Hand-over after my visit to a distributor of school electronics sets.

They want a small, round wheeled robot chassis on three decks. Pupils of twelve and up will wire their own line follower or obstacle avoider on it. They expect to take 3,000 a year.

What it has to do:
- Carry 0.1 kg of sensors or a small servo on the top deck at 0.4 m/s or more, on level tables and smooth floors, dry and indoors.
- Start and stop with that payload without falling over.
- Cross tape and mat edges up to 1.5 mm thick.
- Turn on the spot inside a 120 mm circle.
- Fit their storage tray without the payload: pockets 95 x 95 mm, 105 mm deep.
- Weigh less than 150 g.
- Run 1.2 hours on a charge at an average 1.5 W. It charges from a USB-C lead with nothing taken apart.
- Supply 5 V to the pupil's circuit.

What it must take:
- their stock 170-point breadboard, 47 x 35 x 8.3 mm on 1 mm tape, 13 g;
- sensor and servo brackets on M3 screws, on the top deck;
- two single line sensors under the front, each on an M2 screw, 26 mm apart.

Handling is rough. Allow for a hand leaning on the middle of the top deck with 30 N, a chip pressed into the breadboard with 40 N, an internal plug pushed home with 15 N, and the charging lead yanked straight out with 20 N.

They would like the top to look like a printed circuit.

Cost aim: 25 dollars for everything in the bag. We are a small kit workshop. Any tooling has to pay for itself within three years. Pupils put the kit together with a screwdriver and pliers, so all soldering is finished at our bench before bagging.

## Design

**Keeping the third foot on the floor**

I measure x from the middle of the decks towards the rear, and heights from the floor. The 95 mm tray pocket allows a round deck of 84 mm. Turning on the spot needs two wheels driven separately. Four driven wheels would scrub in every turn and add two motors to a 25 dollar bag, so I take two wheels and a ball castor at the front.

Plastic-geared hobby motors weigh about 29 g each. Two would put the robot near 165 g. A metal gear motor of 12 x 10 mm section and 24 mm length weighs 9.5 g, and two fit end to end across the deck with 2 mm between their tags. At 100:1 and 6 V it gives 220 rpm unloaded. A 34 mm wheel would then do only 0.39 m/s; a 43 mm wheel does 220 x π x 0.043 / 60 = 0.50 m/s.

The loaded robot weighs about 0.225 kg. Accelerating it at 1 m/s² takes 0.23 N, and I allow 0.1 N for rolling. That is 0.0035 N m per wheel against 0.02 rated. Torque is no problem, but tipping is.

I estimate the mass centre 7.7 mm ahead of the axle and 38 mm up. The castor then lifts at 9.81 x 7.7 / 38 = 2.0 m/s². A 0.1 kg payload at the top deck's surface raises the centre to 61 mm and cuts this to 1.25 m/s². If the payload's own centre is 20 mm higher, the limit is 1.1. So the controller ramps both wheels at 1 m/s² at most.

Three choices protect that margin:
- The axle sits 8 mm behind the decks' centre. On the centre, the mass would lie under 3 mm ahead of it and the bare robot would lift its castor at about 0.7 m/s².
- The battery hangs at the front. Moving its 19 g to the rear, 39 mm back, would shift the centre by almost 6 mm.
- A nylon tail skid under the rear pillar has its screw head 2.1 mm off the floor. It touches after about 4 degrees. With the payload at the deck's surface, the robot would stay on its tail only past 11 degrees (7.8 mm ahead of the axle, 40 mm above it). A second castor there could take load off the driven wheels on an uneven floor.

**Three plates and what hangs between them**

Moulded decks would need three large tools for 3,000 sets a year, and bare aluminium would short stray jumper pins. I cut the decks from 2 mm black acrylic by laser. That needs no tool, and the circuit pattern costs only cutting time.

Catalogue M3 nylon pillars, 35 mm long, hold the decks apart, three to a storey. The lower studs are 8 mm long: 2 through the middle deck and 6 into the upper pillar. The upper studs end 94.5 mm above the floor.

The lower bay holds motors, battery and electronics. The middle deck carries the breadboard, with almost 26 mm free above it for chips and wires. Both lower decks narrow to 36 mm. On the bottom deck this clears the tyres. On the middle deck, which is 8.5 mm above the tyres, it lets the jumper leads come up beside the 35 mm breadboard.

A 40 N push on the breadboard, taken as a point load midway between free ends 64 mm apart, bends the middle deck with 640 N mm. Over 36 x 2 mm that is 27 MPa; acrylic breaks near 65. The bottom deck sees about the same when the push is right over the axle. The top deck's weakest line has 32 mm of material left between the cuts and sees 16 MPa with the 30 N hand 7 mm ahead of the centre, or 22 with all of it right on that line.

Four AAA cells weigh about 46 g and would take the robot past 150 g. A two-cell lithium polymer pack of 7.4 V and 300 mAh weighs 19 g and holds 2.2 Wh. The run needs 1.5 W x 1.2 h = 1.8 Wh, or 81% of it. Its 45 mm width passes between the front pillars, and a hook-and-loop pad holds it.

**A wheel on a 3 mm shaft**

The gearbox's plain bushes are the wheel's only bearings, so I keep the tyre close to them. The hub is a cup that reaches 1.7 mm back over the gearbox, and the tyre's centre is 4.9 mm outside the gearbox face. A breadboard push right over the axle and the loaded robot's weight put 21 N on a wheel: 21 x 4.9 = 103 N mm, or 39 MPa in the steel shaft, which yields above 300.

Hubs are moulded in ABS and brackets in nylon 6, two of each per robot, and the tyres in natural rubber. With tools spread over three years I estimate 0.5 to 1.3 dollars a piece. The hub pushes onto the D shaft, and the tyre stretches over the hub. The bracket holds the motor down with two M2 screws and lock nuts, and two pegs square it to the deck.

**The board and its plugs**

A bare board on spacers would take every plug force in its own corners, and loose leads could reach the tyres. I stand a 32 x 28.5 mm board upright in a moulded ABS box between the lower decks. The box is screwed and pegged to the bottom deck and pegged into the middle one. Its cheeks run forward between leads and tyres.

The charge socket and slide switch face the rear, and three sockets face the front. The three differ in pitch or pin count, so a plug can't go into the wrong one. Both motors share one plug, so left and right can't be swapped. Their leads loop over the motors with enough slack to draw the plug. No lead crosses a turning joint. Five jumper leads bring 5 V, ground, two command lines and the programming line to the breadboard. Each motor has a resettable fuse in case a wheel jams.

**From bag to robot**

The castor goes into the bottom deck first. Each bracket lies on its back as a nest for nuts, pad and motor, and is then screwed down. Next come the box, the board with its motor and jumper plugs, the lower pillars and the skid. The middle deck follows with the breadboard already stuck on, then the jumper pins, upper pillars and top deck. The battery's plug goes in between the front pillars and the pack follows it. The wheels are pushed on last. The pack can be changed without undoing a screw.

**Against the hand-over note**

- Tray: met, 84 x 84 x 94.5 mm.
- Mass: met by estimate, about 125 g; to be weighed.
- Payload and speed: met by calculation, 0.1 kg at just under 0.5 m/s.
- Starting and stopping: not shown. It hangs on the controller's program holding the ramp and on a payload at or ahead of the deck's centre, which the distributor must still agree to. With a payload centred 20 mm above the deck only a tenth is in hand on an estimated mass centre, so that start is to be tested, and the ramp eased if the castor lifts. An unramped stop from full reverse with payload would rock the robot on its skid; to be tested. The payload must be screwed down.
- Edges of 1.5 mm: the clearance is there, at least 0.6 mm under the skid. Climbing forwards from rest is to be tested: the tyres then bear 7.9 mm ahead of the axle, just past the mass centre, and the robot may rock on its skid. If it then fails to climb, the axle must move further back.
- Turning: met, a 100 mm circle.
- Run time: met on nominal capacity; to be tested on an aged pack.
- USB-C charging in place: provided, at up to 0.3 A; to be tested.
- 5 V supply: a 0.5 A converter; to be tested.
- Breadboard, M3 and M2 fixings: met, with a 36 mm wide seat, 3.2 mm holes on top, and 2.2 mm ones 26 mm apart at the front.
- Hand, 30 N: not shown. The 22 MPa in the top deck leaves out the peaks at holes and sharp corners. These must be worked out for all three decks, and corners eased or decks thickened if they come near 65. Near the rim the robot tips under it.
- Chip, 40 N: the shaft holds; the decks aren't shown to, for the same peaks. The middle deck sags by more than the 0.2 mm gap above the board box, so the box takes part of the push; that and the gearbox bushes are to be tested. A chip pressed in behind the axle rocks the robot onto its skid.
- Plug, 15 N, and charging lead, 20 N: the box's most loaded peg bends with about 17 MPa for the lead, against about 40 for ABS. Its sharp root and the socket's solder joints are to be tested.
- Cost: not costed. Untooled decks, catalogue pillars and motors without encoders serve it, but the bag must be priced before release. So must the four moulding tools, whose payback within three years is still open.
- Kit building: a screwdriver and pliers do for every screw and nut; board and motor leads are to be soldered at our bench.

I accept some weak spots. Without encoders, straight running depends on how well the motors match. The skid limits steps to 2 mm. Fully loaded, the castor lifts on a climb of 6 to 7 degrees, so this is a robot for level floors.

design.py (build123d, millimetres) builds the pieces and their assembly, and ends with product, the parts list, where each made piece names the folder of its shop programs. Its other words: bodies: what moves as one, the first standing still; joins: how the copies of a body hold; joints: a tree, each at 0 in the pose drawn; holds_by: the pair that keeps a setting, or hand, or load; stops: copies that meet at the end of a range; rolls: how it runs on the floor; cables: drawn only; order: each copy with the way it comes from, and how far; show: about six seconds of the product at work; slack: loose by nature, but captive; along: threaded on before the wire is fixed; carries: the load of its use; yearly: how many are made in a year; spec: the ratings, loads, sizes and flows of such a product; drives: what moves each axis; tools: tool points with their payload. Part 1 of 2:

FILE: design.py
"""Three-deck round robot chassis: two N20 gear motors, a ball castor, a tail skid, a breadboard and a driver board.

The castor end (-x) is the front, so the left wheel is the one at -y.
"""
import math
from collections import namedtuple

from build123d import *


BASE = (Align.CENTER, Align.CENTER, Align.MIN)
HANG = (Align.CENTER, Align.CENTER, Align.MAX)
SIDES = (-1, 1)
DRAFT = 1
FINE_DRAFT = 0.6
ROOT_R = 0.4  # inside corners of the mouldings
LEAD_IN = 0.3
M2, M3, M8 = 2, 3, 8
NUT_SEAT = 1.5  # plastic under an M2 lock nut
PEG_HOLE_D, PEG_PLAY, PEG_L = 2.5, 0.15, 1.8  # moulded pegs that locate in the decks
CRUSH_RIB_R, CRUSH = 0.3, 0.1

# Gear motor: N20 frame, 12 x 10, with a 3 mm D shaft
MOTOR_W, MOTOR_H = 12, 10
GEARBOX_L, CAN_L, CAP_L = 9, 13, 2
MOTOR_L = GEARBOX_L + CAN_L + CAP_L
GEAR_PLATE = 0.8
GEAR_POST_D, GEAR_POST_AT = 2, (4.2, 3.4)
IDLER_AT, IDLER_D, IDLER_PIN_D, IDLER_LEVELS = (3.2, 2.4), 4.8, 1, (-6.7, -5.5)
OUTPUT_GEAR_D, OUTPUT_GEAR_W, END_BOSS_D, END_BOSS_L = 6.6, 3.1, 5, 1
BUSH_D, BUSH_L = 4, 0.7
SHAFT_D, SHAFT_L, SHAFT_FLAT, SHAFT_FLAT_FROM = 3, 10, 2.5, 2
TAG_X, TAG_T, TAG_W, TAG_L = 4, 0.3, 1.5, 1.5
GEARBOX_Y = 26.5  # from the middle of the robot to the gearbox's front face

# Wheel
TYRE_R, TYRE_W, TYRE_LIP, TYRE_OPENING_R = 21.5, 19, 2.9, 13.8
TYRE_SHOULDER, TYRE_GRIP = 3.8, 0.45
SEAM_W, SEAM_H = 0.5, 0.15
GROOVES, GROOVE_W, GROOVE_DEPTH, GROOVE_SWING, GROOVE_END_R = 20, 2, 1.2, 0.9, 18
HUB_R, HUB_W, HUB_WALL = 18.9, TYRE_W - 2 * TYRE_LIP, 1.5
HUB_EDGE, HUB_CHAMFER = 2, 0.7
HUB_BOSS_D, HUB_BOSS_L, HUB_VENT_D = 5, 9.3, 2
HUB_RIBS, HUB_RIB_T, HUB_RIB_H = 6, 0.9, 3
HUB_PLAY, CRUSH_RIB_L = 0.1, 5
MARK_FROM, MARK_TO, MARK_W, MARK_DEPTH = 2.5, 7.5, 0.6, 0.15
AXLE_X, AXLE_Z = 8, TYRE_R
HUB_TURN, TYRE_TURN = 33, 5

# Decks and pillars
DECK_D, DECK_T, DECK_CORNER, NOTCH_CORNER = 84, 2, 0.6, 1
PILLAR_AF, PILLAR_L, PILLAR_BORE, UPPER_STUD = 5.5, 35, 8, 6
LOWER_STUD = DECK_T + 2 * M3  # two diameters in the upper pillar
PILLAR_CIRCLE, PILLAR_ANGLES = 75, (135, 225, 0)
PILLARS = [(PILLAR_CIRCLE / 2 * math.cos(math.radians(a)), PILLAR_CIRCLE / 2 * math.sin(math.radians(a))) for a in PILLAR_ANGLES]
PILLAR_NUT_TURNS = (0, 25, 0)
M2_CLEAR, M3_CLEAR, M8_CLEAR = 2.2, 3.2, 8.2
BOTTOM_Z = AXLE_Z - MOTOR_H / 2 - DECK_T  # undersides of the three decks
MIDDLE_Z = BOTTOM_Z + DECK_T + PILLAR_L
TOP_Z = MIDDLE_Z + DECK_T + PILLAR_L
WAIST_Y, NOTCH_REAR_X = 18, 33
BOTTOM_NOTCH_X, MIDDLE_NOTCH_X, MIDDLE_BEVEL_Y = -22.3, -10, 29.5
SENSOR_HOLE = (-34.5, 13)

# Tail skid: a short pillar under the rear one, with a nylon screw's head 2.1 above the floor. It catches a hard start
# after 4 degrees, well short of the 11 past which the loaded robot would stay on its tail
SKID_L, SKID_BORE, SKID_SCREW_L = 10, 7, 6

# Cuts in the decks, shaped like the tracks and pads of a circuit board
TRACK_W, PAD_D, CUT_CORNER = 1.8, 4.4, 0.4
LONG_TRACK = [(2, 35.5), (-1, 32.5), (-1, 20), (4, 15), (29, 15), (31.5, 17.5)]
SHORT_TRACK = [(15, 32), (10, 27), (10, 22), (21, 22), (25, 26)]
REAR_PAD_X, REAR_PAD_Y = 36.5, 8.2
REAR_TRACK = [(REAR_PAD_X, REAR_PAD_Y), (REAR_PAD_X - REAR_PAD_Y, REAR_PAD_Y), (REAR_PAD_X - REAR_PAD_Y, 0), (REAR_PAD_X, -REAR_PAD_Y)]
HOOK_TRACK = [(-21, -10), (-16, -10), (-12, -14), (-12, -24)]
FRONT_PAD_Y, FRONT_JOG = 10.5, 4
TOP_FRONT_X, MIDDLE_FRONT_X = -28.3, -31.3
WINDOW_AT, WINDOW_L, WINDOW_W = (3.2, 0), 26.5, 9
VENT_AT, VENT_L, VENT_W, VENT_PITCH, VENTS = (-13.3, 23), 11.5, 2, 5, 4
ROW_X, ROW_Y, ROW_PITCH = 0, 8.6, 7
CORNER_ROW_X, CORNER_ROW_Y, CORNER_COLUMN_X, CORNER_COLUMN_PITCH = (-31, -25), 19, -19.2, 6.6
FRONT_PAIR_X = -16.5
TOP_HOLES = [
    *[(ROW_X + k * ROW_PITCH, ROW_Y) for k in range(3)],
    *[(ROW_X + k * ROW_PITCH, -ROW_Y) for k in range(5)],
    *[(x, side * CORNER_ROW_Y) for x in CORNER_ROW_X for side in SIDES],
    *[(CORNER_COLUMN_X, -CORNER_ROW_Y - k * CORNER_COLUMN_PITCH) for k in range(3)],
    (ROW_X + 3 * ROW_PITCH, 0), (FRONT_PAIR_X, 0), REAR_TRACK[2], HOOK_TRACK[-1],
]
TOP_PADS = [(ROW_X - ROW_PITCH, -ROW_Y), (FRONT_PAIR_X, ROW_Y), REAR_TRACK[0], REAR_TRACK[-1], HOOK_TRACK[0]]
TOP_SQUARE = (-10.5, -32)
MIDDLE_HOLES = [(x, side * 18.3) for x in (-33.3, -27.3) for side in SIDES]
SLANT_TRACK = [(-14.5, 23.8), (-21, 30.3)]
WIDE_TRACK, WIDE_TRACK_W = [(REAR_PAD_X, REAR_PAD_Y), (REAR_PAD_X - 5.5, REAR_PAD_Y + 5.5)], 3

# Motor bracket
BRACKET_WALL, BRACKET_PLAY, BRACKET_L, BRACKET_EDGE = 1.4, 0.1, 19.5, 2
BRACKET_LIP, BRACKET_SLOT_W, BRACKET_RIB = 1.1, 5, (0.7, 1.2)
GRIP_Y, GRIP_W, GRIP_L, GRIP_T, GRIP_SQUEEZE = 13.8, 4, 8, 0.8, 0.2  # rubber pad on the motor's can
GRIP_SEAT_Z = MOTOR_H + GRIP_T - GRIP_SQUEEZE
EAR_PITCH, EAR_Y, EAR_D, EAR_H = 18, 12, 6.8, 3.7
LOCK_NUT_AF, NUT_POCKET_PLAY, NUT_RIB_L = 4, 0.2, 1.3  # M2 lock nut
BRACKET_SCREW_L = 8
FOOT_W, FOOT_L, BRACKET_PEG_Y = 22.4, 7, 17.1

CASTOR_X, CASTOR_D, CASTOR_BODY_L, CASTOR_STEM = -32.7, 12.6, 8, 6
BALL_D, BALL_PLAY = 8, 0.05
CASTOR_CAP_D, CASTOR_LIP_D, CASTOR_LIP_Z = 9.4, 8.4, 2.6
CASTOR_NUT_AF, CASTOR_NUT_H, CASTOR_NUT_TURN = 12, 6.5, 39  # the stem ends inside the nut; the body's shoulder carries the load

# Breadboard, 170 points at 2.54 mm
BREAD_X, BREAD_L, BREAD_W, BREAD_H, TAPE_T = 1.2, 47, 35, 8.3, 1
PITCH, COLUMNS, ROWS = 2.54, 17, 5
POINT_W, POINT_MOUTH, POINT_DEPTH, CLIP_D = 1.3, 1.5, 6.5, 0.6
CHANNEL_L, CHANNEL_W, CHANNEL_DEPTH = 31, 3, 2.5
BREAD_HOLE_D, BREAD_HOLE_PITCH = 3.2, 37
DOVETAIL_ROOT, DOVETAIL_TIP, DOVETAIL_OUT, DOVETAIL_H = 3.6, 4.6, 1.5, 4.5
BREAD_Z = MIDDLE_Z + DECK_T + TAPE_T
JUMPER_D, JUMPER_L, JUMPER_PIN = 2.2, 8, 6
JUMPER_COLUMN, JUMPER_ROW = 3, 3  # the first pin, from the middle and from the channel

# The pack hangs under the front of the middle deck, where its weight keeps the castor down
PACK_X, PACK_L, PACK_W, PACK_H, PACK_EDGE = -18.5, 17.5, 45, 12, 2
PAD_L, PAD_W, PAD_T = 15, 32, 1.5
PACK_Z = MIDDLE_Z - PAD_T - PACK_H

# Box for the driver board. It stands on the bottom deck and is pegged into the middle one
BOX_X, BOX_L, BOX_W, BOX_WALL, BOX_CORNER, BOX_REAR_CORNER = 20.4, 15, 35.4, 1.2, 2, 5
BOX_H, BOX_CHEEK_H, BOX_GAP = 30, 20, 0.2
BOX_Z = MIDDLE_Z - BOX_GAP
BOX_LEG_H = PILLAR_L - BOX_GAP - BOX_H
BOX_WINDOW_W, BOX_WINDOW_H, BOX_FRONT_WALL, BOX_NOTCH_W, BOX_NOTCH_PLAY = 26, 24, 1.5, 5.8, 0.8
BOX_RIB_T, BOX_RIB_OUT, BOX_SLOT_W = 0.9, 1.7, 2.4
BOX_LEG_X, BOX_LEG_Y, BOX_LEG_D, BOX_LOWER_PEG_Y, BOX_UPPER_PEG_AT = 3.1, 11, 4.6, 4.5, (-3.4, 14.6)
TAPPING_D, TAPPING_L, TAPPING_PILOT, TAPPING_CLEAR = 2.2, 8, 1.7, 2.5

# Driver board, upright in the box: switch and charge socket to the rear, the three leads' sockets to the front
BOARD_X, BOARD_W, BOARD_H, BOARD_T, BOARD_CORNER = 21.4, 32, 28.5, 1.6, 1
BOARD_Z = BOX_Z - BOX_H + BOX_WALL + BOARD_H / 2
# Slide switch C&K OS102011MS2QN1. Its knob stands 3 out of the box, and slides up and down beside the rear pillar
SWITCH_AT, SWITCH_L, SWITCH_W, SWITCH_H = (11, -0.5), 8.6, 4.3, 4.7
SWITCH_PITCH, SWITCH_HOLE_D, SWITCH_LUG_PITCH, SWITCH_LUG_HOLE_D = 2, 0.8, 8.2, 1.5
KNOB_W, KNOB_H, KNOB_TRAVEL = 2, 4, 2
# Upright USB-C receptacle GT-USB-7051A, with the standard's mouth and tongue
USB_AT, USB_H, USB_SHELL, USB_DEPTH = (-10, 6.5), 7.5, 0.3, 6.2
USB_MOUTH, USB_TONGUE = (8.34, 2.56), (6.7, 0.7, 4.5)
USB_LEG_PITCH, USB_HOLE_D, USB_PILOT_PITCH, USB_PILOT_D = (4.8, 4.3), 0.7, 7.5, 0.65
# JST plugs and sockets. No two of them are alike
Series = namedtuple("Series", "pitch ends width height mated hole_d")
Port = namedtuple("Port", "series ways y turn")
PH, XH = Series(2, 3.9, 4.5, 6, 8, 0.75), Series(2.5, 4.9, 5.75, 7, 9.8, 0.95)
JST_WALL, JST_OFFSET, JST_PIN_D, JST_TAIL, JST_KEY_W = 0.5, -0.55, 0.6, 3.4, 1
PORTS = MOTOR_PORT, BATTERY_PORT, BREAD_PORT = Port(PH, 4, -4, 0), Port(XH, 4, 4, 180), Port(PH, 5, 11.5, 0)
WIRE_D, WIRE_BEND, PACK_LOOP_Z = 0.9, 3.2, 21
MOTOR_LOOP_Z = 29  # the motor leads' slack comes back above the brackets


def mirrored(points):
    """A list of points, and its image on the other side of the robot."""
    return [[(x, side * y) for x, y in points] for side in SIDES]


def tracks(paths, width=TRACK_W):
    """Round-ended cuts along the given paths."""
    with BuildSketch(mode=Mode.PRIVATE) as cuts:
        for path in paths:
            for start, end in zip(path, path[1:]):
                SlotCenterPoint((Vector(start) + Vector(end)) / 2, end, width)
    return cuts.sketch


def front_cuts(x):
    """The bow-shaped track with two round pads and a square one, at the front of the upper decks."""
    bow = [(x, FRONT_PAD_Y), (x - FRONT_JOG, FRONT_PAD_Y - FRONT_JOG), (x - FRONT_JOG, FRONT_JOG - FRONT_PAD_Y), (x, -FRONT_PAD_Y)]
    lines = tracks([bow, [(x - FRONT_JOG, 0), (x, 0)]])
    with BuildSketch(mode=Mode.PRIVATE) as cuts:
        add(lines)
        with Locations(bow[0], bow[-1]):
            Circle(PAD_D / 2)
        with Locations((x, 0)):
            RectangleRounded(PAD_D, PAD_D, CUT_CORNER)
    return cuts.sketch


def notched_disc(front_edge):
    """A deck's outline with a wheel notch at each side; front_edge runs from the waist outward."""
    notch = [(NOTCH_REAR_X, DECK_D), (NOTCH_REAR_X, WAIST_Y), *front_edge]
    with BuildSketch(mode=Mode.PRIVATE) as outline:
        Circle(DECK_D / 2)
        for side, points in zip(SIDES, mirrored(notch)):
            Polygon(*points[::-side], align=None, mode=Mode.SUBTRACT)
        fillet([v for v in outline.vertices() if abs(v.Y) > WAIST_Y + 1], DECK_CORNER)
        fillet([v for v in outline.vertices() if abs(abs(v.Y) - WAIST_Y) < 0.01], NOTCH_CORNER)
    return outline.sketch


def make_top_deck():
    side_tracks = mirrored(LONG_TRACK) + mirrored(SHORT_TRACK)
    with BuildPart() as deck:
        with BuildSketch():
            Circle(DECK_D / 2)
        extrude(amount=DECK_T)
        extrude(tracks([*side_tracks, REAR_TRACK, HOOK_TRACK]), amount=DECK_T, mode=Mode.SUBTRACT)
        extrude(front_cuts(TOP_FRONT_X), amount=DECK_T, mode=Mode.SUBTRACT)
        with BuildSketch():
            with Locations(*TOP_PADS, *[path[end] for path in side_tracks for end in (0, -1)]):
                Circle(PAD_D / 2)
            with Locations(*TOP_HOLES, *PILLARS):
                Circle(M3_CLEAR / 2)
            with Locations(TOP_SQUARE):
                RectangleRounded(PAD_D, PAD_D, CUT_CORNER)
            with Locations(WINDOW_AT):
                RectangleRounded(WINDOW_L, WINDOW_W, CUT_CORNER)
            with Locations(VENT_AT), GridLocations(0, VENT_PITCH, 1, VENTS):
                RectangleRounded(VENT_L, VENT_W, CUT_CORNER)
        extrude(amount=DECK_T, mode=Mode.SUBTRACT)
    return deck.part


def box_points(x, y):
    """A place on the board box and its image, in the decks' coordinates."""
    return [(BOX_X + x, side * y) for side in SIDES]


def make_middle_deck():
    bevel_end = (MIDDLE_NOTCH_X - (DECK_D - MIDDLE_BEVEL_Y), DECK_D)
    with BuildPart() as deck:
        extrude(notched_disc([(MIDDLE_NOTCH_X, WAIST_Y), (MIDDLE_NOTCH_X, MIDDLE_BEVEL_Y), bevel_end]), amount=DECK_T)
        extrude(front_cuts(MIDDLE_FRONT_X), amount=DECK_T, mode=Mode.SUBTRACT)
        extrude(tracks(mirrored(SLANT_TRACK)), amount=DECK_T, mode=Mode.SUBTRACT)
        extrude(tracks(mirrored(WIDE_TRACK), WIDE_TRACK_W), amount=DECK_T, mode=Mode.SUBTRACT)
        with BuildSketch():
            with Locations(*[path[0] for path in mirrored(SLANT_TRACK) + mirrored(WIDE_TRACK)]):
                Circle(PAD_D / 2)
            with Locations(*MIDDLE_HOLES, *PILLARS, *[path[-1] for path in mirrored(SLANT_TRACK)]):
                Circle(M3_CLEAR / 2)
            with Locations(*box_points(*BOX_UPPER_PEG_AT)):
                Circle(PEG_HOLE_D / 2)
        extrude(amount=DECK_T, mode=Mode.SUBTRACT)
    return deck.part


def bracket_points(y):
    """Four places on the bottom deck, beside the motors and y behind each gearbox's front face."""
    return [(AXLE_X + end * EAR_PITCH / 2, side * (GEARBOX_Y - y)) for side in SIDES for end in SIDES]


def make_bottom_deck():
    with BuildPart() as deck:
        extrude(notched_disc([(BOTTOM_NOTCH_X, WAIST_Y), (BOTTOM_NOTCH_X, DECK_D)]), amount=DECK_T)
        with BuildSketch():
            with Locations(*PILLARS):
                Circle(M3_CLEAR / 2)
            with Locations((CASTOR_X, 0)):
                Circle(M8_CLEAR / 2)
            with Locations(*[(SENSOR_HOLE[0], side * SENSOR_HOLE[1]) for side in SIDES]):
                Circle(M2_CLEAR / 2)
            with Locations(*bracket_points(EAR_Y)):
                Circle(M2_CLEAR / 2)
            with Locations(*bracket_points(BRACKET_PEG_Y), *box_points(BOX_LEG_X, BOX_LOWER_PEG_Y)):
                Circle(PEG_HOLE_D / 2)
            with Locations(*box_points(BOX_LEG_X, BOX_LEG_Y)):
                Circle(TAPPING_CLEAR / 2)
        extrude(amount=DECK_T, mode=Mode.SUBTRACT)
    return deck.part


def edges_at(builder, z):
    """The edges that lie level at height z."""
    return builder.edges().filter_by(lambda edge: all(abs((edge @ t).Z - z) < 1e-4 for t in (0, 0.5, 1)))


def d_section(diameter, across_flat):
    """A D shaft's section, with the flat towards +x."""
    with BuildSketch(mode=Mode.PRIVATE) as section:
        Circle(diameter / 2)
        with Locations((across_flat - diameter / 2, 0)):
            Rectangle(diameter, diameter, align=(Align.MIN, Align.CENTER), mode=Mode.SUBTRACT)
    return section.sketch


def peg(length=PEG_L):
    """Stands on z = 0, with draft and a lead-in."""
    root_r = (PEG_HOLE_D - PEG_PLAY) / 2
    tip_r = root_r - length * math.tan(math.radians(FINE_DRAFT))
    with BuildPart(mode=Mode.PRIVATE) as pin:
        with BuildSketch(Plane.XZ):
            Polygon((0, 0), (root_r, 0), (tip_r, length - LEAD_IN), (tip_r - LEAD_IN, length), (0, length), align=None)
        revolve(axis=Axis.Z)
    return pin.part


def make_hub():
    """A cup with its closed face at z = 0; the gearbox's front end reaches just inside it."""
    lean = math.tan(math.radians(FINE_DRAFT))
    inner_r, drum = HUB_R - HUB_WALL, HUB_W - HUB_CHAMFER
    with BuildPart() as hub:
        with BuildSketch(Plane.XZ) as profile:
            Polygon((0, 0), (0, -HUB_BOSS_L), (HUB_BOSS_D / 2 - HUB_BOSS_L * lean, -HUB_BOSS_L), (HUB_BOSS_D / 2, -HUB_WALL),
                    (inner_r - HUB_W * lean, -HUB_WALL), (inner_r, -HUB_W), (HUB_R - HUB_CHAMFER, -HUB_W), (HUB_R, -drum),
                    (HUB_R - drum * lean, 0), align=None)
            fillet(profile.vertices().group_by(Axis.Y)[-1].sort_by(Axis.X)[-1], HUB_EDGE)
        revolve(axis=Axis.Z)
        # Ribs from the boss to the drum
        with BuildSketch(Plane.XY.offset(-HUB_WALL / 2)):
            with PolarLocations((HUB_BOSS_D + 2 * inner_r) / 4, HUB_RIBS):
                Rectangle(inner_r - HUB_BOSS_D / 2 + HUB_WALL / 2, HUB_RIB_T)
        extrude(amount=-HUB_RIB_H - HUB_WALL / 2, taper=FINE_DRAFT)
        fillet(edges_at(hub, -HUB_WALL), ROOT_R)
        # Bore for the N20's 3 mm D shaft, which drives by its flat and stops on the bore's floor
        extrude(Plane.XY.offset(-HUB_WALL) * d_section(SHAFT_D + HUB_PLAY, SHAFT_FLAT + HUB_PLAY / 2), amount=-HUB_BOSS_L, mode=Mode.SUBTRACT)
        chamfer(edges_at(hub, -HUB_BOSS_L).sort_by(SortBy.LENGTH)[:-1], LEAD_IN)
        # Two crush ribs wedge the shaft against the flat, 0.2 tight across it
        with Locations((0, 0, -HUB_WALL)), PolarLocations(SHAFT_D / 2 - CRUSH + CRUSH_RIB_R, 2, 120, 240):
            Cylinder(CRUSH_RIB_R, CRUSH_RIB_L, align=HANG)
            with Locations((0, 0, -CRUSH_RIB_L)):
                Cone(CRUSH_RIB_R / 3, CRUSH_RIB_R, 2 * LEAD_IN, align=HANG)
        Cylinder(HUB_VENT_D / 2, HUB_WALL, align=HANG, mode=Mode.SUBTRACT)
        # A fine line on the face points to the shaft's flat
        with BuildSketch():
            SlotCenterPoint(((MARK_FROM + MARK_TO) / 2, 0), (MARK_TO, 0), MARK_W)
        extrude(amount=-MARK_DEPTH, mode=Mode.SUBTRACT)
    return hub.part


def make_tyre():
    """A hollow ring about z, whose two lips close over the hub's faces."""
    tread_r, seat_r, half = TYRE_R - SEAM_H, HUB_R - TYRE_GRIP, TYRE_W / 2
    floor_r, reach = tread_r - GROOVE_DEPTH, half + 0.5
    with BuildPart(mode=Mode.PRIVATE) as grooves:
        with BuildSketch(Plane.YZ.offset(TYRE_OPENING_R)):
            with BuildLine():
                for edge in (-GROOVE_W / 2, GROOVE_W / 2):
                    for side in SIDES:
                        ThreePointArc((edge, 0), (edge + side * GROOVE_SWING, side * reach / 2), (edge + side * GROOVE_SWING / 3, side * reach))
                for side in SIDES:
                    Line((side * GROOVE_SWING / 3 - GROOVE_W / 2, side * reach), (side * GROOVE_SWING / 3 + GROOVE_W / 2, side * reach))
            make_face()
        extrude(amount=TYRE_R, dir=(1, 0, 0))
        # The grooves' floor follows the shoulders and runs out on the side walls
        with BuildSketch(Plane.XZ) as carcass:
            Rectangle(floor_r, 2 * reach, align=(Align.MIN, Align.CENTER))
            fillet(carcass.vertices().group_by(Axis.X)[-1], 2 * (floor_r - GROOVE_END_R))
        revolve(axis=Axis.Z, mode=Mode.SUBTRACT)
    with BuildPart() as tyre:
        with BuildSketch(Plane.XZ) as section:
            with Locations((TYRE_OPENING_R, 0)):
                Rectangle(tread_r - TYRE_OPENING_R, TYRE_W, align=(Align.MIN, Align.CENTER))
            fillet(section.vertices().group_by(Axis.X)[-1], TYRE_SHOULDER)
            fillet(section.vertices().group_by(Axis.X)[0], TYRE_LIP / 3)
            RectangleRounded(2 * seat_r, HUB_W, HUB_CHAMFER + 0.5, mode=Mode.SUBTRACT)
            # The seam round the crown
            Rectangle(2 * TYRE_R, SEAM_W)
            Rectangle(2 * seat_r, HUB_W / 2, mode=Mode.SUBTRACT)
            split(bisect_by=Plane.YZ)
        revolve(axis=Axis.Z)
        with PolarLocations(0, GROOVES):
            add(grooves.part, mode=Mode.SUBTRACT)
    return tyre.part


def bracket_block():
    """The saddle's outer body. y = 0 is the gearbox's front face, z = 0 the deck."""
    with BuildPart(mode=Mode.PRIVATE) as block:
        with BuildSketch():
            with Locations((0, -BRACKET_LIP - 0.2)):
                Rectangle(MOTOR_W + 2 * BRACKET_WALL + 0.4, BRACKET_L + BRACKET_LIP + 0.2, align=(Align.CENTER, Align.MIN))
        extrude(amount=MOTOR_H + BRACKET_PLAY + BRACKET_WALL, taper=FINE_DRAFT)
        fillet(block.edges().group_by(Axis.Z)[-1].filter_by(Axis.Y), BRACKET_EDGE)
    return block.part


def make_motor_bracket():
    roof = MOTOR_H + BRACKET_PLAY
    lean = roof * math.tan(math.radians(FINE_DRAFT))
    half = MOTOR_W / 2 + BRACKET_PLAY + lean
    rib_out, rib_w = BRACKET_RIB
    rib_y = GEAR_PLATE + BRACKET_PLAY + lean
    foot_y = BRACKET_PEG_Y + (FOOT_W - EAR_PITCH - FOOT_L) / 2
    with BuildPart() as bracket:
        add(bracket_block())
        with BuildSketch():
            with Locations((0, EAR_Y)):
                SlotCenterToCenter(EAR_PITCH, EAR_D)
        extrude(amount=EAR_H, taper=DRAFT)
        fillet([e for e in bracket.edges() if abs(e.center().Z - EAR_H / 2) < 0.1 and abs(e.center().X) < EAR_PITCH / 2], ROOT_R)
        # A foot with two pegs squares the wheel to the deck
        with BuildSketch():
            with Locations((0, foot_y)):
                RectangleRounded(FOOT_W, FOOT_L, BRACKET_EDGE)
        extrude(amount=BRACKET_WALL, taper=DRAFT)
        # Room for the N20 frame. The front plate is caught between the lip and two ribs
        with BuildSketch() as room:
            with Locations((0, -BRACKET_PLAY - lean)):
                Rectangle(2 * half, MOTOR_L, align=(Align.CENTER, Align.MIN))
            with Locations(*[(side * half, rib_y + rib_w / 2) for side in SIDES]):
                Rectangle(2 * rib_out, rib_w, mode=Mode.SUBTRACT)
        extrude(amount=roof, taper=FINE_DRAFT, mode=Mode.SUBTRACT)
        fillet(edges_at(bracket, roof).filter_by(Axis.Y).filter_by(lambda e: abs(e.center().X) > half - rib_out / 2), ROOT_R)
        # Walls, lip and ribs all lead the motor in
        extrude(Plane.XY.offset(LEAD_IN) * room.sketch, amount=-LEAD_IN, taper=-45, mode=Mode.SUBTRACT)
        with Locations((0, BRACKET_PEG_Y)), GridLocations(EAR_PITCH, 0, 2, 1):
            add(peg(), rotation=(180, 0, 0))
        # Seat for the rubber pad, with room for it to bulge
        with BuildSketch(Plane.XY.offset(roof)):
            with Locations((0, GRIP_Y)):
                RectangleRounded(GRIP_W + GRIP_T, GRIP_L + GRIP_T, ROOT_R)
        extrude(amount=GRIP_SEAT_Z - roof, taper=5 * DRAFT, mode=Mode.SUBTRACT)
        with BuildSketch(Plane.XZ):
            Trapezoid(BRACKET_SLOT_W, (MOTOR_H + BRACKET_SLOT_W) / 2, 90 - DRAFT, align=(Align.CENTER, Align.MIN))
        extrude(amount=2 * BRACKET_LIP, mode=Mode.SUBTRACT)
        # Pockets keep the nuts from turning, and two crush ribs in each keep them in
        with BuildSketch(Plane.XY.offset(NUT_SEAT)):
            with Locations((0, EAR_Y)), GridLocations(EAR_PITCH, 0, 2, 1):
                RegularPolygon((LOCK_NUT_AF + NUT_POCKET_PLAY) / 2, 6, major_radius=False, rotation=30)
        extrude(amount=MOTOR_H, taper=-FINE_DRAFT, mode=Mode.SUBTRACT)
        with Locations((0, EAR_Y, NUT_SEAT)), GridLocations(EAR_PITCH, 0, 2, 1):
            Hole(M2_CLEAR / 2, NUT_SEAT)
            with PolarLocations(LOCK_NUT_AF / 2 - CRUSH + CRUSH_RIB_R, 2):
                Cylinder(CRUSH_RIB_R, NUT_RIB_L, align=BASE)
                with Locations((0, 0, NUT_RIB_L)):
                    Cone(CRUSH_RIB_R, CRUSH_RIB_R / 6, 2 * LEAD_IN, align=BASE)
    return bracket.part


def box_block():
    """The board box's outer body, with its rim at z = 0: a flat cup on two legs, whose sides run forward as cheeks."""
    front = BOARD_X - BOX_X - BOX_SLOT_W / 2 - BOX_FRONT_WALL
    lean = math.tan(math.radians(FINE_DRAFT))
    with BuildPart(mode=Mode.PRIVATE) as block:
        with BuildSketch() as outline:
            Rectangle(BOX_L, BOX_W)
            fillet(outline.vertices().group_by(Axis.X)[-1], BOX_REAR_CORNER)
            fillet(outline.vertices().group_by(Axis.X)[0], BOX_WALL / 2)
        extrude(amount=-BOX_H, taper=FINE_DRAFT)
        # The cheeks keep the leads off the tyres, and end above the motor brackets
        with BuildSketch(Plane.XZ):
            knee_x, knee_z = front + BOX_H * lean + BOX_FRONT_WALL - BOX_WALL, -BOX_CHEEK_H - BOX_L / 2 - front
            Polygon((-BOX_L / 2, -BOX_CHEEK_H), (-BOX_L / 2, -BOX_H), (knee_x, -BOX_H), (knee_x - (BOX_H + knee_z) * lean, knee_z), align=None)
        extrude(amount=BOX_W, both=True, mode=Mode.SUBTRACT)
        fillet(block.edges().group_by(Axis.Z)[0].filter_by(lambda e: e.center().X > knee_x + 0.01), BOX_WALL + ROOT_R)
        with BuildSketch(Plane.XY.offset(-BOX_FRONT_WALL)):
            with Locations((front, 0)):
                RectangleRounded(BOX_L, BOX_W - 2 * BOX_FRONT_WALL, ROOT_R, align=(Align.MAX, Align.CENTER))
        extrude(amount=BOX_FRONT_WALL - BOX_H, taper=-FINE_DRAFT, mode=Mode.SUBTRACT)
        # Two legs for tapping screws, and two pegs
        with BuildSketch(Plane.XY.offset(-BOX_H)):
            with Locations((BOX_LEG_X, 0)), GridLocations(0, 2 * BOX_LEG_Y, 1, 2):
                Circle(BOX_LEG_D / 2)
        extrude(amount=-BOX_LEG_H, taper=FINE_DRAFT)
        with Locations((BOX_LEG_X, 0, -BOX_H)), GridLocations(0, 2 * BOX_LOWER_PEG_Y, 1, 2):
            add(peg(BOX_LEG_H + PEG_L), rotation=(180, 0, 0))
        with Locations(Location((BOX_LEG_X, 0, -BOX_H - BOX_LEG_H), (180, 0, 0))), GridLocations(0, 2 * BOX_LEG_Y, 1, 2):
            CounterSinkHole(TAPPING_PILOT / 2, TAPPING_PILOT / 2 + LEAD_IN, BOX_LEG_H + BOX_WALL, 90)
    return block.part


def make_board_box():
    """Open at the top, where the middle deck closes it over the board."""
    slot_x, inner_w = BOARD_X - BOX_X, BOX_W - 2 * BOX_WALL
    front, rear = slot_x - BOX_SLOT_W / 2, BOX_L / 2 - BOX_WALL
    notches = [(SWITCH_AT, SWITCH_L), (USB_AT, USB_MOUTH[0] + 2 * USB_SHELL)]
    with BuildPart(mode=Mode.PRIVATE) as rib:
        with BuildSketch(Plane.XY.offset(-2 * LEAD_IN)):
            Rectangle(BOX_RIB_T, BOX_RIB_OUT + 2 * LEAD_IN)
        extrude(amount=2 * LEAD_IN + BOX_WALL - BOX_H, taper=-FINE_DRAFT)
        chamfer(rib.edges().group_by(Axis.Z)[-1].sort_by(Axis.X)[0], LEAD_IN)
    with BuildPart() as box:
        add(box_block())
        # The board slides down between the front wall and a rib on each side wall
        with BuildSketch() as room:
            with Locations((front, 0)):
                Rectangle(rear - front, inner_w, align=(Align.MIN, Align.CENTER))
            fillet(room.vertices().group_by(Axis.X)[-1], BOX_REAR_CORNER - BOX_WALL)
        extrude(amount=BOX_WALL - BOX_H, taper=FINE_DRAFT, mode=Mode.SUBTRACT)
        chamfer(box.faces().sort_by(Axis.Z)[-1].inner_wires()[0].edges(), LEAD_IN)
        with Locations((slot_x + (BOX_SLOT_W + BOX_RIB_T) / 2, 0)), GridLocations(0, inner_w - BOX_RIB_OUT + 2 * LEAD_IN, 1, 2):
            add(rib.part)
        # Front window for the three plugs
        with BuildSketch(Plane.YZ.offset(slot_x)) as window:
            Trapezoid(BOX_WINDOW_W, BOX_WINDOW_H, 90 - DRAFT, rotation=180, align=(Align.CENTER, Align.MIN))
            fillet(window.vertices().group_by(Axis.Y)[0], BOX_CORNER)
        extrude(amount=-BOX_L, mode=Mode.SUBTRACT)
        # Rear notches for the switch and the charge socket; their lamps show above them
        with BuildSketch(Plane.YZ.offset(slot_x + BOX_SLOT_W)) as notch:
            for (y, z), length in notches:
                with Locations((y, 0)):
                    Trapezoid(BOX_NOTCH_W, BOX_Z - BOARD_Z - z + length / 2 + BOX_NOTCH_PLAY, 90 - DRAFT, rotation=180, align=(Align.CENTER, Align.MIN))
            fillet([v for v in notch.vertices() if v.Y < -BOX_WALL], BOX_NOTCH_PLAY)
        extrude(amount=BOX_L, mode=Mode.SUBTRACT)
        # Two pegs lead a pull on a plug into the middle deck
        with Locations((BOX_UPPER_PEG_AT[0], 0)), GridLocations(0, 2 * BOX_UPPER_PEG_AT[1], 1, 2):
            add(peg(BOX_GAP + PEG_L))
    return box.part


def port_place(port):
    """A socket's place on the board's back, in the board's coordinates."""
    return Location((0, port.y, 0), (0, 180, port.turn))


def port_pins(port):
    """Its pins, from pin 1."""
    pins = [port_place(port) * Pos((k - (port.ways - 1) / 2) * port.series.pitch, 0) for k in range(port.ways)]
    return [(pin.position.X, pin.position.Y) for pin in pins]


def part_place(at):
    """The place of a part that stands on end on the board's part side."""
    return Location((*at, BOARD_T), 90)


def make_driver_board():
    with BuildPart() as board:
        with BuildSketch():
            RectangleRounded(BOARD_W, BOARD_H, BOARD_CORNER)
            for port in PORTS:
                with Locations(*port_pins(port)):
                    Circle(port.series.hole_d / 2, mode=Mode.SUBTRACT)
            with Locations(Location(SWITCH_AT, 90)):
                with GridLocations(SWITCH_PITCH, 0, 3, 1):
                    Circle(SWITCH_HOLE_D / 2, mode=Mode.SUBTRACT)
                with GridLocations(SWITCH_LUG_PITCH, 0, 2, 1):
                    Circle(SWITCH_LUG_HOLE_D / 2, mode=Mode.SUBTRACT)
            with Locations(Location(USB_AT, 90)):
                with GridLocations(*USB_LEG_PITCH, 2, 2):
                    Circle(USB_HOLE_D / 2, mode=Mode.SUBTRACT)
                with GridLocations(USB_PILOT_PITCH, 0, 2, 1):
                    Circle(USB_PILOT_D / 2, mode=Mode.SUBTRACT)
        extrude(amount=BOARD_T)
    return board.part


# Bought parts


def make_gearbox():
    """Three plates on two posts, with the idler gears as plain discs"""
    post_x, post_y = GEAR_POST_AT
    middle = (GEARBOX_L - GEAR_PLATE) / 2
    with BuildPart() as gearbox:
        with Locations(*[(0, 0, -k * middle) for k in range(3)]):
            Box(MOTOR_W, MOTOR_H, GEAR_PLATE, align=HANG)
        fillet(gearbox.edges().filter_by(Axis.Z), 0.5)
        with Locations((post_x, post_y), (-post_x, -post_y)):
            Cylinder(GEAR_POST_D / 2, GEARBOX_L, align=HANG)
        for side, level in zip(SIDES, IDLER_LEVELS):
            with Locations((-side * IDLER_AT[0], side * IDLER_AT[1])):
                Cylinder(IDLER_PIN_D / 2, GEARBOX_L, align=HANG)
                with Locations((0, 0, level)):
                    Cylinder(IDLER_D / 2, GEAR_PLATE, align=HANG)
        Cylinder(BUSH_D / 2, BUSH_L, align=BASE)
        with Locations((0, 0, BUSH_L)):
            Cylinder(SHAFT_D / 2 + 0.02, BUSH_L + middle + GEAR_PLATE, align=HANG, mode=Mode.SUBTRACT)
    return gearbox.part


def make_motor_shaft():
    """The output shaft with its gear as a plain disc"""
    with BuildPart() as shaft:
        with Locations((0, 0, SHAFT_FLAT_FROM)):
            Cylinder(SHAFT_D / 2, SHAFT_FLAT_FROM + (GEARBOX_L + GEAR_PLATE) / 2, align=HANG)
        extrude(d_section(SHAFT_D, SHAFT_FLAT), amount=SHAFT_L)
        chamfer(shaft.edges().group_by(Axis.Z)[-1], 0.2)
        with Locations((0, 0, -GEAR_PLATE - 0.1)):
            Cylinder(OUTPUT_GEAR_D / 2, OUTPUT_GEAR_W, align=HANG)
    return shaft.part


def motor_section():
    with BuildSketch(mode=Mode.PRIVATE) as section:
        Circle(MOTOR_W / 2)
        Rectangle(MOTOR_W + 1, MOTOR_H, mode=Mode.INTERSECT)
    return section.sketch


def make_motor():
    with BuildPart() as motor:
        extrude(Plane.XY.offset(-GEARBOX_L) * motor_section(), amount=-CAN_L)
        with Locations((0, 0, -GEARBOX_L - CAN_L)), GridLocations(2 * TAG_X, 0, 2, 1):
            Box(TAG_T, TAG_W, CAP_L + TAG_L, align=HANG)
    return motor.part


def make_motor_cap():
    with BuildPart() as cap:
        extrude(Plane.XY.offset(-MOTOR_L) * motor_section(), amount=CAP_L)
        with Locations((0, 0, -MOTOR_L)):
            Cylinder(END_BOSS_D / 2, END_BOSS_L, align=HANG)
            with GridLocations(2 * TAG_X, 0, 2, 1):
                Box(TAG_T, TAG_W, CAP_L, align=BASE, mode=Mode.SUBTRACT)
    return cap.part


def make_motor_pad():
    with BuildPart() as pad:
        Box(GRIP_W, GRIP_L, GRIP_T, align=HANG)
    return pad.part


def make_castor_body():
    """z = 0 is the floor."""
    with BuildPart() as body:
        with Locations((0, 0, BOTTOM_Z)):
            Cylinder(CASTOR_D / 2, CASTOR_BODY_L, align=HANG)
            fillet(body.edges().sort_by(Axis.Z)[0], 0.8)
            Cylinder(M8 / 2, CASTOR_STEM, align=BASE)
        chamfer(body.edges().sort_by(Axis.Z)[-1], 0.5)
        with Locations((0, 0, BALL_D / 2)):
            Sphere(BALL_D / 2 + BALL_PLAY, mode=Mode.SUBTRACT)
    return body.part


def make_castor_cap():
    top = BOTTOM_Z - CASTOR_BODY_L
    with BuildPart() as cap:
        with BuildSketch(Plane.XZ):
            Polygon((0, CASTOR_LIP_Z), (CASTOR_LIP_D / 2, CASTOR_LIP_Z), (CASTOR_CAP_D / 2, BALL_D / 2 + 0.5), (CASTOR_CAP_D / 2, top), (0, top), align=None)
            with Locations((0, BALL_D / 2)):
                Circle(BALL_D / 2 + BALL_PLAY, mode=Mode.SUBTRACT)
        revolve(axis=Axis.Z)
    return cap.part


def make_castor_ball():
    with BuildPart() as ball:
        Sphere(BALL_D / 2)
    return ball.part


def hexagon_nut(thread, across_flats, height):
    corner_r = across_flats / math.sqrt(3)
    bevel = (corner_r - across_flats / 2) * math.tan(math.radians(30))
    with BuildPart() as nut:
        with BuildSketch():
            RegularPolygon(across_flats / 2, 6, major_radius=False)
        extrude(amount=height)
        with BuildSketch(Plane.XZ):
            Polygon((thread / 2, 0), (across_flats / 2 - 0.02, 0), (corner_r + 0.02, bevel), (corner_r + 0.02, height - bevel),
                    (across_flats / 2 - 0.02, height), (thread / 2, height), align=None)
        revolve(axis=Axis.Z, mode=Mode.INTERSECT)
    return nut.part


def make_castor_nut():
    return hexagon_nut(M8, CASTOR_NUT_AF, CASTOR_NUT_H)


def make_pillar_nut():
    return hexagon_nut(M3, 5.5, 2.4)


def make_lock_nut():
    with BuildPart() as nut:
        Cylinder(1.9, 2.2, align=BASE)
        fillet(nut.edges().sort_by(Axis.Z)[-1], 0.3)
        add(hexagon_nut(M2, LOCK_NUT_AF, 1.6))
        Hole(M2 / 2)
    return nut.part


def cross_recess(span):
    with BuildSketch(mode=Mode.PRIVATE) as cross:
        Rectangle(span, span / 5)
        Rectangle(span / 5, span)
    return cross.sketch


def pan_screw(thread, length, head_d, head_h, point):
    with BuildPart() as screw:
        Cylinder(head_d / 2, head_h, align=BASE)
        fillet(screw.edges().sort_by(Axis.Z)[-1], head_h / 2)
        Cylinder(thread / 2, length, align=HANG)
        chamfer(screw.edges().sort_by(Axis.Z)[0], point)
        extrude(Plane.XY.offset(head_h) * cross_recess(head_d / 2), amount=-head_h / 2, mode=Mode.SUBTRACT)
    return screw.part


def make_pillar_screw():
    return pan_screw(M3, 8, 5.6, 2.4, 0.35)


def make_skid_screw():
    return pan_screw(M3, SKID_SCREW_L, 5.6, 2.4, 0.35)


def make_bracket_screw():
    return pan_screw(M2, BRACKET_SCREW_L, 4, 1.6, 0.25)


def make_box_screw():
    point = 0.8 * TAPPING_D
    with BuildPart() as screw:
        add(pan_screw(TAPPING_D, TAPPING_L - point, 4.2, 1.8, 0.01))
        with Locations((0, 0, point - TAPPING_L)):
            Cone(0.2, TAPPING_D / 2 - 0.01, point, align=HANG)
    return screw.part


def hexagon_pillar(length, bore, stud):
    with BuildPart() as pillar:
        with BuildSketch():
            RegularPolygon(PILLAR_AF / 2, 6, major_radius=False)
        extrude(amount=length)
        with Locations((0, 0, length)):
            Cylinder(M3 / 2, stud, align=BASE)
        chamfer(pillar.edges().sort_by(Axis.Z)[-1], 0.4)
        Cylinder(M3 / 2, bore, align=BASE, mode=Mode.SUBTRACT)
    return pillar.part


def make_lower_pillar():
    return hexagon_pillar(PILLAR_L, PILLAR_BORE, LOWER_STUD)


def make_upper_pillar():
    return hexagon_pillar(PILLAR_L, PILLAR_BORE, UPPER_STUD)


def make_skid_pillar():
    return hexagon_pillar(SKID_L, SKID_BORE, LOWER_STUD)


def dovetails(way, play=0):
    """A dovetail at the middle of one long and one short side: way -1 gives the tongues, 1 the slots opposite."""
    root, tip, out = DOVETAIL_ROOT / 2 + play, DOVETAIL_TIP / 2 + play, DOVETAIL_OUT + play
    with BuildSketch(mode=Mode.PRIVATE) as shapes:
        with Locations(Location((0, way * BREAD_W / 2)), Location((way * BREAD_L / 2, 0), -90)):
            Polygon((root, 0), (-root, 0), (-tip, -out), (tip, -out), align=None)
    return shapes.sketch


def make_breadboard():
    banks = [(0, side * (ROWS + 2) * PITCH / 2) for side in SIDES]
    with BuildPart() as board:
        with BuildSketch():
            RectangleRounded(BREAD_L, BREAD_W, 0.6)
        extrude(amount=BREAD_H)
        fillet(board.edges().group_by(Axis.Z)[-1], 0.4)
        extrude(dovetails(-1), amount=DOVETAIL_H)
        extrude(dovetails(1, 0.1), amount=DOVETAIL_H + 0.1, mode=Mode.SUBTRACT)
        with Locations((0, 0, BREAD_H)):
            Box(CHANNEL_L, CHANNEL_W, CHANNEL_DEPTH, align=HANG, mode=Mode.SUBTRACT)
            with GridLocations(BREAD_HOLE_PITCH, 0, 2, 1):
                CounterBoreHole(M2 / 2, BREAD_HOLE_D / 2, BREAD_H / 2)
            with Locations(*banks), GridLocations(PITCH, PITCH, COLUMNS, ROWS):
                Box(POINT_W, POINT_W, POINT_MOUTH, align=HANG, mode=Mode.SUBTRACT)
                Cylinder(CLIP_D / 2, POINT_DEPTH, align=HANG, mode=Mode.SUBTRACT)
    return board.part


def make_breadboard_tape():
    with BuildPart() as tape:
        with BuildSketch():
            RectangleRounded(BREAD_L, BREAD_W, 0.6)
        extrude(amount=TAPE_T)
    return tape.part


def make_jumper_pin():
    with BuildPart() as pin:
        Cylinder(JUMPER_D / 2, JUMPER_L, align=BASE)
        Cylinder(CLIP_D / 2 + 0.005, JUMPER_PIN, align=HANG)
    return pin.part


def make_battery():
    with BuildPart() as pack:
        Box(PACK_L, PACK_W, PACK_H, align=BASE)
        fillet(pack.edges(), PACK_EDGE)
    return pack.part


def make_battery_pad():
    """The hook half and the loop half as one"""
    with BuildPart() as pad:
        with BuildSketch():
            RectangleRounded(PAD_L, PAD_W, PACK_EDGE)
        extrude(amount=PAD_T)
    return pad.part


def jst_socket(port):
    series = port.series
    length = (port.ways - 1) * series.pitch + series.ends
    with BuildPart() as socket:
        with Locations((0, JST_OFFSET, 0)):
            Box(length, series.width, series.height, align=BASE)
        with Locations((0, JST_OFFSET, 1)):
            Box(length - 2 * JST_WALL, series.width - 2 * JST_WALL, series.height, align=BASE, mode=Mode.SUBTRACT)
        with Locations((0, JST_OFFSET + series.width / 2, 2)):
            Box(JST_KEY_W + 0.1, 4 * JST_WALL, series.height, align=BASE, mode=Mode.SUBTRACT)
        with Locations((0, 0, -JST_TAIL)), GridLocations(series.pitch, 0, port.ways, 1):
            Cylinder(JST_PIN_D / 2, JST_TAIL + series.height - 1, align=BASE)
    return socket.part


def jst_plug(port):
    series = port.series
    length = (port.ways - 1) * series.pitch + series.ends
    with BuildPart() as plug:
        with Locations((0, JST_OFFSET, 1)):
            Box(length - 2 * JST_WALL, series.width - 2 * JST_WALL, series.mated - 1, align=BASE)
        with Locations((0, JST_OFFSET, series.mated)):
            Box(length, series.width, 1, align=HANG)
        with Locations((0, JST_OFFSET + (series.width - JST_WALL) / 2, 2.5)):
            Box(JST_KEY_W, JST_WALL, series.mated - 2.5, align=BASE)
        with GridLocations(series.pitch, 0, port.ways, 1):
            Cylinder(JST_PIN_D / 2, series.height - 0.5, align=BASE, mode=Mode.SUBTRACT)
    return plug.part


def make_motor_socket():
    return jst_socket(MOTOR_PORT)


def make_battery_socket():
    return jst_socket(BATTERY_PORT)


def make_jumper_socket():
    return jst_socket(BREAD_PORT)


def make_motor_plug():
    return jst_plug(MOTOR_PORT)


def make_battery_plug():
    return jst_plug(BATTERY_PORT)


def make_jumper_plug():
    return jst_plug(BREAD_PORT)


def make_power_switch():
    tail = BOARD_T + 1.2
    with BuildPart() as switch:
        Box(SWITCH_L, SWITCH_W, SWITCH_H, align=BASE)
        with Locations((0, 0, SWITCH_H)):
            Box(KNOB_W + KNOB_TRAVEL, KNOB_W + 0.1, KNOB_W, align=HANG, mode=Mode.SUBTRACT)
        with GridLocations(SWITCH_PITCH, 0, 3, 1):
            Box(0.3, 0.6, tail, align=HANG)
        with GridLocations(SWITCH_LUG_PITCH, 0, 2, 1):
            Box(0.4, 1.2, tail, align=HANG)
    return switch.part


def make_switch_knob():
    """In its lower place, which is off."""
    with BuildPart() as knob:
        with Locations((-KNOB_TRAVEL / 2, 0, SWITCH_H - KNOB_W)):
            Box(KNOB_W, KNOB_W, KNOB_W + KNOB_H, align=BASE)
    return knob.part


def make_charge_socket():
    mouth_l, mouth_w = USB_MOUTH
    with BuildPart() as socket:
        with BuildSketch():
            SlotOverall(mouth_l + 2 * USB_SHELL, mouth_w + 2 * USB_SHELL)
        extrude(amount=USB_H)
        with BuildSketch(Plane.XY.offset(USB_H)):
            SlotOverall(mouth_l, mouth_w)
        extrude(amount=-USB_DEPTH, mode=Mode.SUBTRACT)
        with Locations((0, 0, USB_H - USB_DEPTH)):
            Box(*USB_TONGUE, align=BASE)
        with GridLocations(USB_LEG_PITCH[0], 0, 2, 1):
            Box(0.5, USB_LEG_PITCH[1] + USB_SHELL, USB_SHELL, align=BASE)
        with GridLocations(*USB_LEG_PITCH, 2, 2):
            Box(0.5, USB_SHELL, BOARD_T, align=HANG)
    return socket.part

# Places. Each drive is laid out for the left side and turned half round for the right.
DRIVES = [Location((AXLE_X, 0, 0), (0, 0, turn)) for turn in (0, 180)]
MOTORS = [drive * Location((0, -GEARBOX_Y, AXLE_Z), (90, 0, 0)) for drive in DRIVES]
BRACKETS = [drive * Location((0, -GEARBOX_Y, BOTTOM_Z + DECK_T)) for drive in DRIVES]
HUB_FACE = SHAFT_L + HUB_WALL
BOARD = Location(Plane.YZ.offset(BOARD_X - BOARD_T / 2)) * Location((0, BOARD_Z, 0))
FLIP = Rot(180, 0, 0)
JUMPERS = [(BREAD_X + (JUMPER_COLUMN - k) * PITCH, (JUMPER_ROW + 0.5) * PITCH, BREAD_Z + BREAD_H) for k in range(BREAD_PORT.ways)]
*FRONT_PILLARS, REAR_PILLAR = PILLARS

if __name__ == "__main__":
    lower_pillar, upper_pillar, pillar_nut, pillar_screw = make_lower_pillar(), make_upper_pillar(), make_pillar_nut(), make_pillar_screw()
    gearbox, motor, motor_cap, motor_shaft = make_gearbox(), make_motor(), make_motor_cap(), make_motor_shaft()
    motor_bracket, motor_pad, bracket_screw, lock_nut = make_motor_bracket(), make_motor_pad(), make_bracket_screw(), make_lock_nut()
    hub, tyre, box_screw, jumper_pin = make_hub(), make_tyre(), make_box_screw(), make_jumper_pin()
    assembly = Compound(children=[
        Location((0, 0, BOTTOM_Z)) * make_bottom_deck(),  # Bottom deck-1
        Location((0, 0, MIDDLE_Z)) * make_middle_deck(),  # Middle deck-1
        Location((0, 0, TOP_Z)) * make_top_deck(),  # Top deck-1
        *[Location((x, y, BOTTOM_Z + DECK_T)) * lower_pillar for x, y in PILLARS],  # Lower pillar
        *[Location((x, y, MIDDLE_Z + DECK_T)) * upper_pillar for x, y in PILLARS],  # Upper pillar
        *[Location((x, y, BOTTOM_Z)) * FLIP * pillar_screw for x, y in FRONT_PILLARS],  # Pillar screw
        Location((*REAR_PILLAR, BOTTOM_Z - SKID_L)) * make_skid_pillar(),  # Skid pillar-1
        Location((*REAR_PILLAR, BOTTOM_Z - SKID_L)) * FLIP * make_skid_screw(),  # Skid screw-1
        *[Location((x, y, TOP_Z + DECK_T), turn) * pillar_nut for (x, y), turn in zip(PILLARS, PILLAR_NUT_TURNS)],  # Pillar nut
        Location((CASTOR_X, 0, 0)) * make_castor_body(),  # Castor body-1
        Location((CASTOR_X, 0, 0)) * make_castor_cap(),  # Castor cap-1
        Location((CASTOR_X, 0, BALL_D / 2)) * make_castor_ball(),  # Castor ball-1
        Location((CASTOR_X, 0, BOTTOM_Z + DECK_T), CASTOR_NUT_TURN) * make_castor_nut(),  # Castor nut-1
        *[place * gearbox for place in MOTORS],  # Gearbox
        *[place * motor for place in MOTORS],  # Motor
        *[place * motor_cap for place in MOTORS],  # Motor cap
        *[place * Rot(0, 0, HUB_TURN) * motor_shaft for place in MOTORS],  # Motor shaft
        *[place * motor_bracket for place in BRACKETS],  # Motor bracket
        *[place * Location((0, GRIP_Y, GRIP_SEAT_Z)) * motor_pad for place in BRACKETS],  # Motor pad
        *[Location((x, y, BOTTOM_Z)) * FLIP * bracket_screw for x, y in bracket_points(EAR_Y)],  # Bracket screw
        *[Location((x, y, BOTTOM_Z + DECK_T + NUT_SEAT), 30) * lock_nut for x, y in bracket_points(EAR_Y)],  # Bracket nut
        *[place * Location((0, 0, HUB_FACE), HUB_TURN) * hub for place in MOTORS],  # Hub
        *[place * Location((0, 0, HUB_FACE - HUB_W / 2), TYRE_TURN) * tyre for place in MOTORS],  # Tyre
        Location((PACK_X, 0, MIDDLE_Z - PAD_T)) * make_battery_pad(),  # Battery pad-1
        Location((PACK_X, 0, PACK_Z)) * make_battery(),  # Battery-1
        Location((BOX_X, 0, BOX_Z)) * make_board_box(),  # Board box-1
        *[Location((x, y, BOTTOM_Z)) * FLIP * box_screw for x, y in box_points(BOX_LEG_X, BOX_LEG_Y)],  # Box screw
        BOARD * make_driver_board(),  # Driver board-1
        BOARD * port_place(BATTERY_PORT) * make_battery_socket(),  # Battery socket-1
        BOARD * port_place(BATTERY_PORT) * make_battery_plug(),  # Battery plug-1
        BOARD * port_place(MOTOR_PORT) * make_motor_socket(),  # Motor socket-1
        BOARD * port_place(MOTOR_PORT) * make_motor_plug(),  # Motor plug-1
        BOARD * port_place(BREAD_PORT) * make_jumper_socket(),  # Jumper socket-1
        BOARD * port_place(BREAD_PORT) * make_jumper_plug(),  # Jumper plug-1
        BOARD * part_place(SWITCH_AT) * make_power_switch(),  # Power switch-1
        BOARD * part_place(SWITCH_AT) * make_switch_knob(),  # Switch knob-1
        BOARD * part_place(USB_AT) * make_charge_socket(),  # Charge socket-1
        Location((BREAD_X, 0, BREAD_Z - TAPE_T)) * make_breadboard_tape(),  # Breadboard tape-1
        Location((BREAD_X, 0, BREAD_Z)) * make_breadboard(),  # Breadboard-1
        *[Location(point) * jumper_pin for point in JUMPERS],  # Jumper pin
    ])

UP, DOWN, FORWARD, BACKWARD, LEFT, RIGHT = (0, 0, 1), (0, 0, -1), (-1, 0, 0), (1, 0, 0), (0, -1, 0), (0, 1, 0)


def copies(name, *numbers):
    return [f"{name}-{k}" for k in numbers]


def plug_ends(port):
    """Where the leads leave a port's plug, from pin 1."""
    return [(BOARD * Pos(x, y, -port.series.mated)).position for x, y in port_pins(port)]


def lead(colour, *way):
    return {"d": WIRE_D, "finish": f"{colour} plastic", "through": [["chassis", list(point), list(heading)] for point, heading in way]}


def motor_leads():
    """One plug for both motors, so that they can't be swapped: its inner pins take the rear tags, its outer ones the front tags.
    Each lead has a loop of slack over its motor, short of the tyre, so that the plug can be pushed in and pulled out."""
    right_front, right_rear, left_rear, left_front = plug_ends(MOTOR_PORT)
    leads, z = [], AXLE_Z + TAG_W / 2
    front_x, rear_x = AXLE_X - TAG_X, AXLE_X + TAG_X
    for side, outward, inward, inner, outer in ((-1, LEFT, RIGHT, left_rear, left_front), (1, RIGHT, LEFT, right_rear, right_front)):
        y, loop_y = side * (GEARBOX_Y - MOTOR_L - TAG_L / 2), outer.Y + side * WIRE_BEND
        for colour, end, loop_x, x in (("red", inner, front_x, rear_x), ("black", outer, outer.X - WIRE_BEND, front_x)):
            there, back = Vector(loop_x, loop_y, end.Z), Vector(x, loop_y, MOTOR_LOOP_Z)
            crown = (there + back) / 2 + Vector(outward) * (back - there).length / 2
            leads.append(lead(colour, (end, FORWARD), (there, outward), (crown, (back - there).normalized()), (back, inward),
                              ((x, y + side * WIRE_BEND, MOTOR_LOOP_Z), inward), ((x, y, MOTOR_LOOP_Z - WIRE_BEND), DOWN), ((x, y, z), DOWN)))
    return leads


def battery_leads():
    """Plus, minus, the tap between the cells, and the thermistor. They pass through open room, and the loop that hangs before
    the motors lets the pack lie outside the front pillars while its plug is pushed in or pulled."""
    pack_x, pack_z = PACK_X + PACK_L / 2, PACK_Z + PACK_H / 2
    rise_x, turn_z, drop_x = pack_x + WIRE_BEND, PACK_LOOP_Z + WIRE_BEND, pack_x + 3 * WIRE_BEND
    return [lead(colour, (end, FORWARD), ((drop_x, end.Y, end.Z - (end.X - drop_x)), DOWN), ((drop_x, end.Y, turn_z), DOWN),
                 ((rise_x + WIRE_BEND, end.Y, PACK_LOOP_Z), FORWARD), ((rise_x, end.Y, turn_z), UP),
                 ((rise_x, end.Y, pack_z - WIRE_BEND), UP), ((pack_x, end.Y, pack_z), FORWARD))
            for colour, end in zip(("red", "black", "#203050", "#4a3020"), plug_ends(BATTERY_PORT))]


def jumper_leads():
    """Two command lines, programming line, ground and 5 V: up round the middle deck's right edge, and in a bow down to the breadboard."""
    leads, rise_y = [], WAIST_Y + WIRE_D
    for k, (colour, end, pin) in enumerate(zip(("#3a78b8", "#3a78b8", "grey", "black", "red"), plug_ends(BREAD_PORT), JUMPERS)):
        x, tip = end.X - WIRE_BEND - k * 1.2 * WIRE_D, Vector(pin) + (0, 0, JUMPER_L)
        foot = Vector(x, rise_y, tip.Z)
        crown = (foot + tip) / 2 + (0, 0, (tip - foot).length / 2)
        leads.append(lead(colour, (end, FORWARD), ((x, end.Y + end.X - x, end.Z), RIGHT), ((x, rise_y - WIRE_BEND, end.Z), RIGHT),
                          ((x, rise_y, end.Z + WIRE_BEND), UP), (foot, UP), (crown, (tip - foot).normalized()), (tip, DOWN)))
    return leads


def thread(male, d, pitch, start, end):
    return {"male": male, "d": d, "pitch": pitch, "from": [0, 0, start], "to": [0, 0, end]}


ACRYLIC = {"material": "acrylic", "finish": "#141416 plastic"}
NYLON = {"material": "PA6", "finish": "#e6e6da plastic"}
GEAR_MOTOR = "N20 gear motor 6 V 0.67 A, 100:1 spur gearbox"
CASTOR = "ball castor, 8 mm ball, M8 stem"
BREADBOARD = "solderless breadboard SYB-170 with foam tape"
WHEELS = [("left wheel", 1, -1), ("right wheel", 2, 1)]
SWITCH = "slide switch C&K OS102011MS2QN1, 12 V 0.1 A, with detent"
JST = {"material": "PA6", "finish": "black plastic"}
PLUGS = ("Battery", "Motor", "Jumper")
JUMPER_PINS = copies("Jumper pin", *range(1, len(JUMPERS) + 1))

product = {
    "name": "Three-deck round robot chassis",
    "yearly": 3000,
    "pieces": {
        "Bottom deck": {"folder": "bottom_deck", **ACRYLIC},
        "Middle deck": {"folder": "middle_deck", **ACRYLIC},
        "Top deck": {"folder": "top_deck", **ACRYLIC},
        "Motor bracket": {"folder": "motor_bracket", "material": "PA6", "finish": "#e4dcc8 plastic"},
        "Hub": {"folder": "hub", "material": "ABS", "finish": "#f4f3e2 plastic"},
        "Tyre": {"folder": "tyre", "material": "rubber NR", "finish": "black rubber"},
        "Board box": {"folder": "board_box", "material": "ABS", "finish": "#262628 plastic"},
        "Driver board": {"folder": "driver_board", "material": "FR4", "finish": "black plastic"},
        **{name: {"bought": f"nylon hexagon standoff M3 x {length} + {stud}, male-female", **NYLON, "grams": grams,
                  "threads": [thread(True, M3, 0.5, length, length + stud), thread(False, M3, 0.5, 0, bore)]}
           for name, length, bore, stud, grams in (("Lower pillar", PILLAR_L, PILLAR_BORE, LOWER_STUD, 1), ("Upper pillar", PILLAR_L, PILLAR_BORE, UPPER_STUD, 1),
                                                   ("Skid pillar", SKID_L, SKID_BORE, LOWER_STUD, 0.3))},
        "Pillar screw": {"bought": "ISO7045 M3x8", **NYLON, "grams": 0.1},
        "Skid screw": {"bought": f"ISO7045 M3x{SKID_SCREW_L}", **NYLON, "grams": 0.1},
        "Pillar nut": {"bought": "ISO4032 M3", **NYLON, "grams": 0.05},
        "Castor body": {"bought": CASTOR, **NYLON, "grams": 1.3, "threads": [thread(True, M8, 1.25, BOTTOM_Z, BOTTOM_Z + CASTOR_STEM)]},
        "Castor cap": {"bought": CASTOR, "material": "steel DC01", "finish": "blackened steel", "grams": 0.6},
        "Castor ball": {"bought": CASTOR, "material": "bearing steel 100Cr6", "finish": "blackened steel", "grams": 2.1},
        "Castor nut": {"bought": "nylon hexagon nut M8, 12 across flats", **NYLON, "grams": 0.5, "threads": [thread(False, M8, 1.25, 0, CASTOR_NUT_H)]},
        "Gearbox": {"bought": GEAR_MOTOR, "material": "brass C260", "finish": "brass", "grams": 3.2},
        "Motor": {"bought": GEAR_MOTOR, "material": "steel DC01", "finish": "zinc steel", "grams": 5},
        "Motor cap": {"bought": GEAR_MOTOR, "material": "PA6-GF30", "finish": "black plastic", "grams": 0.3},
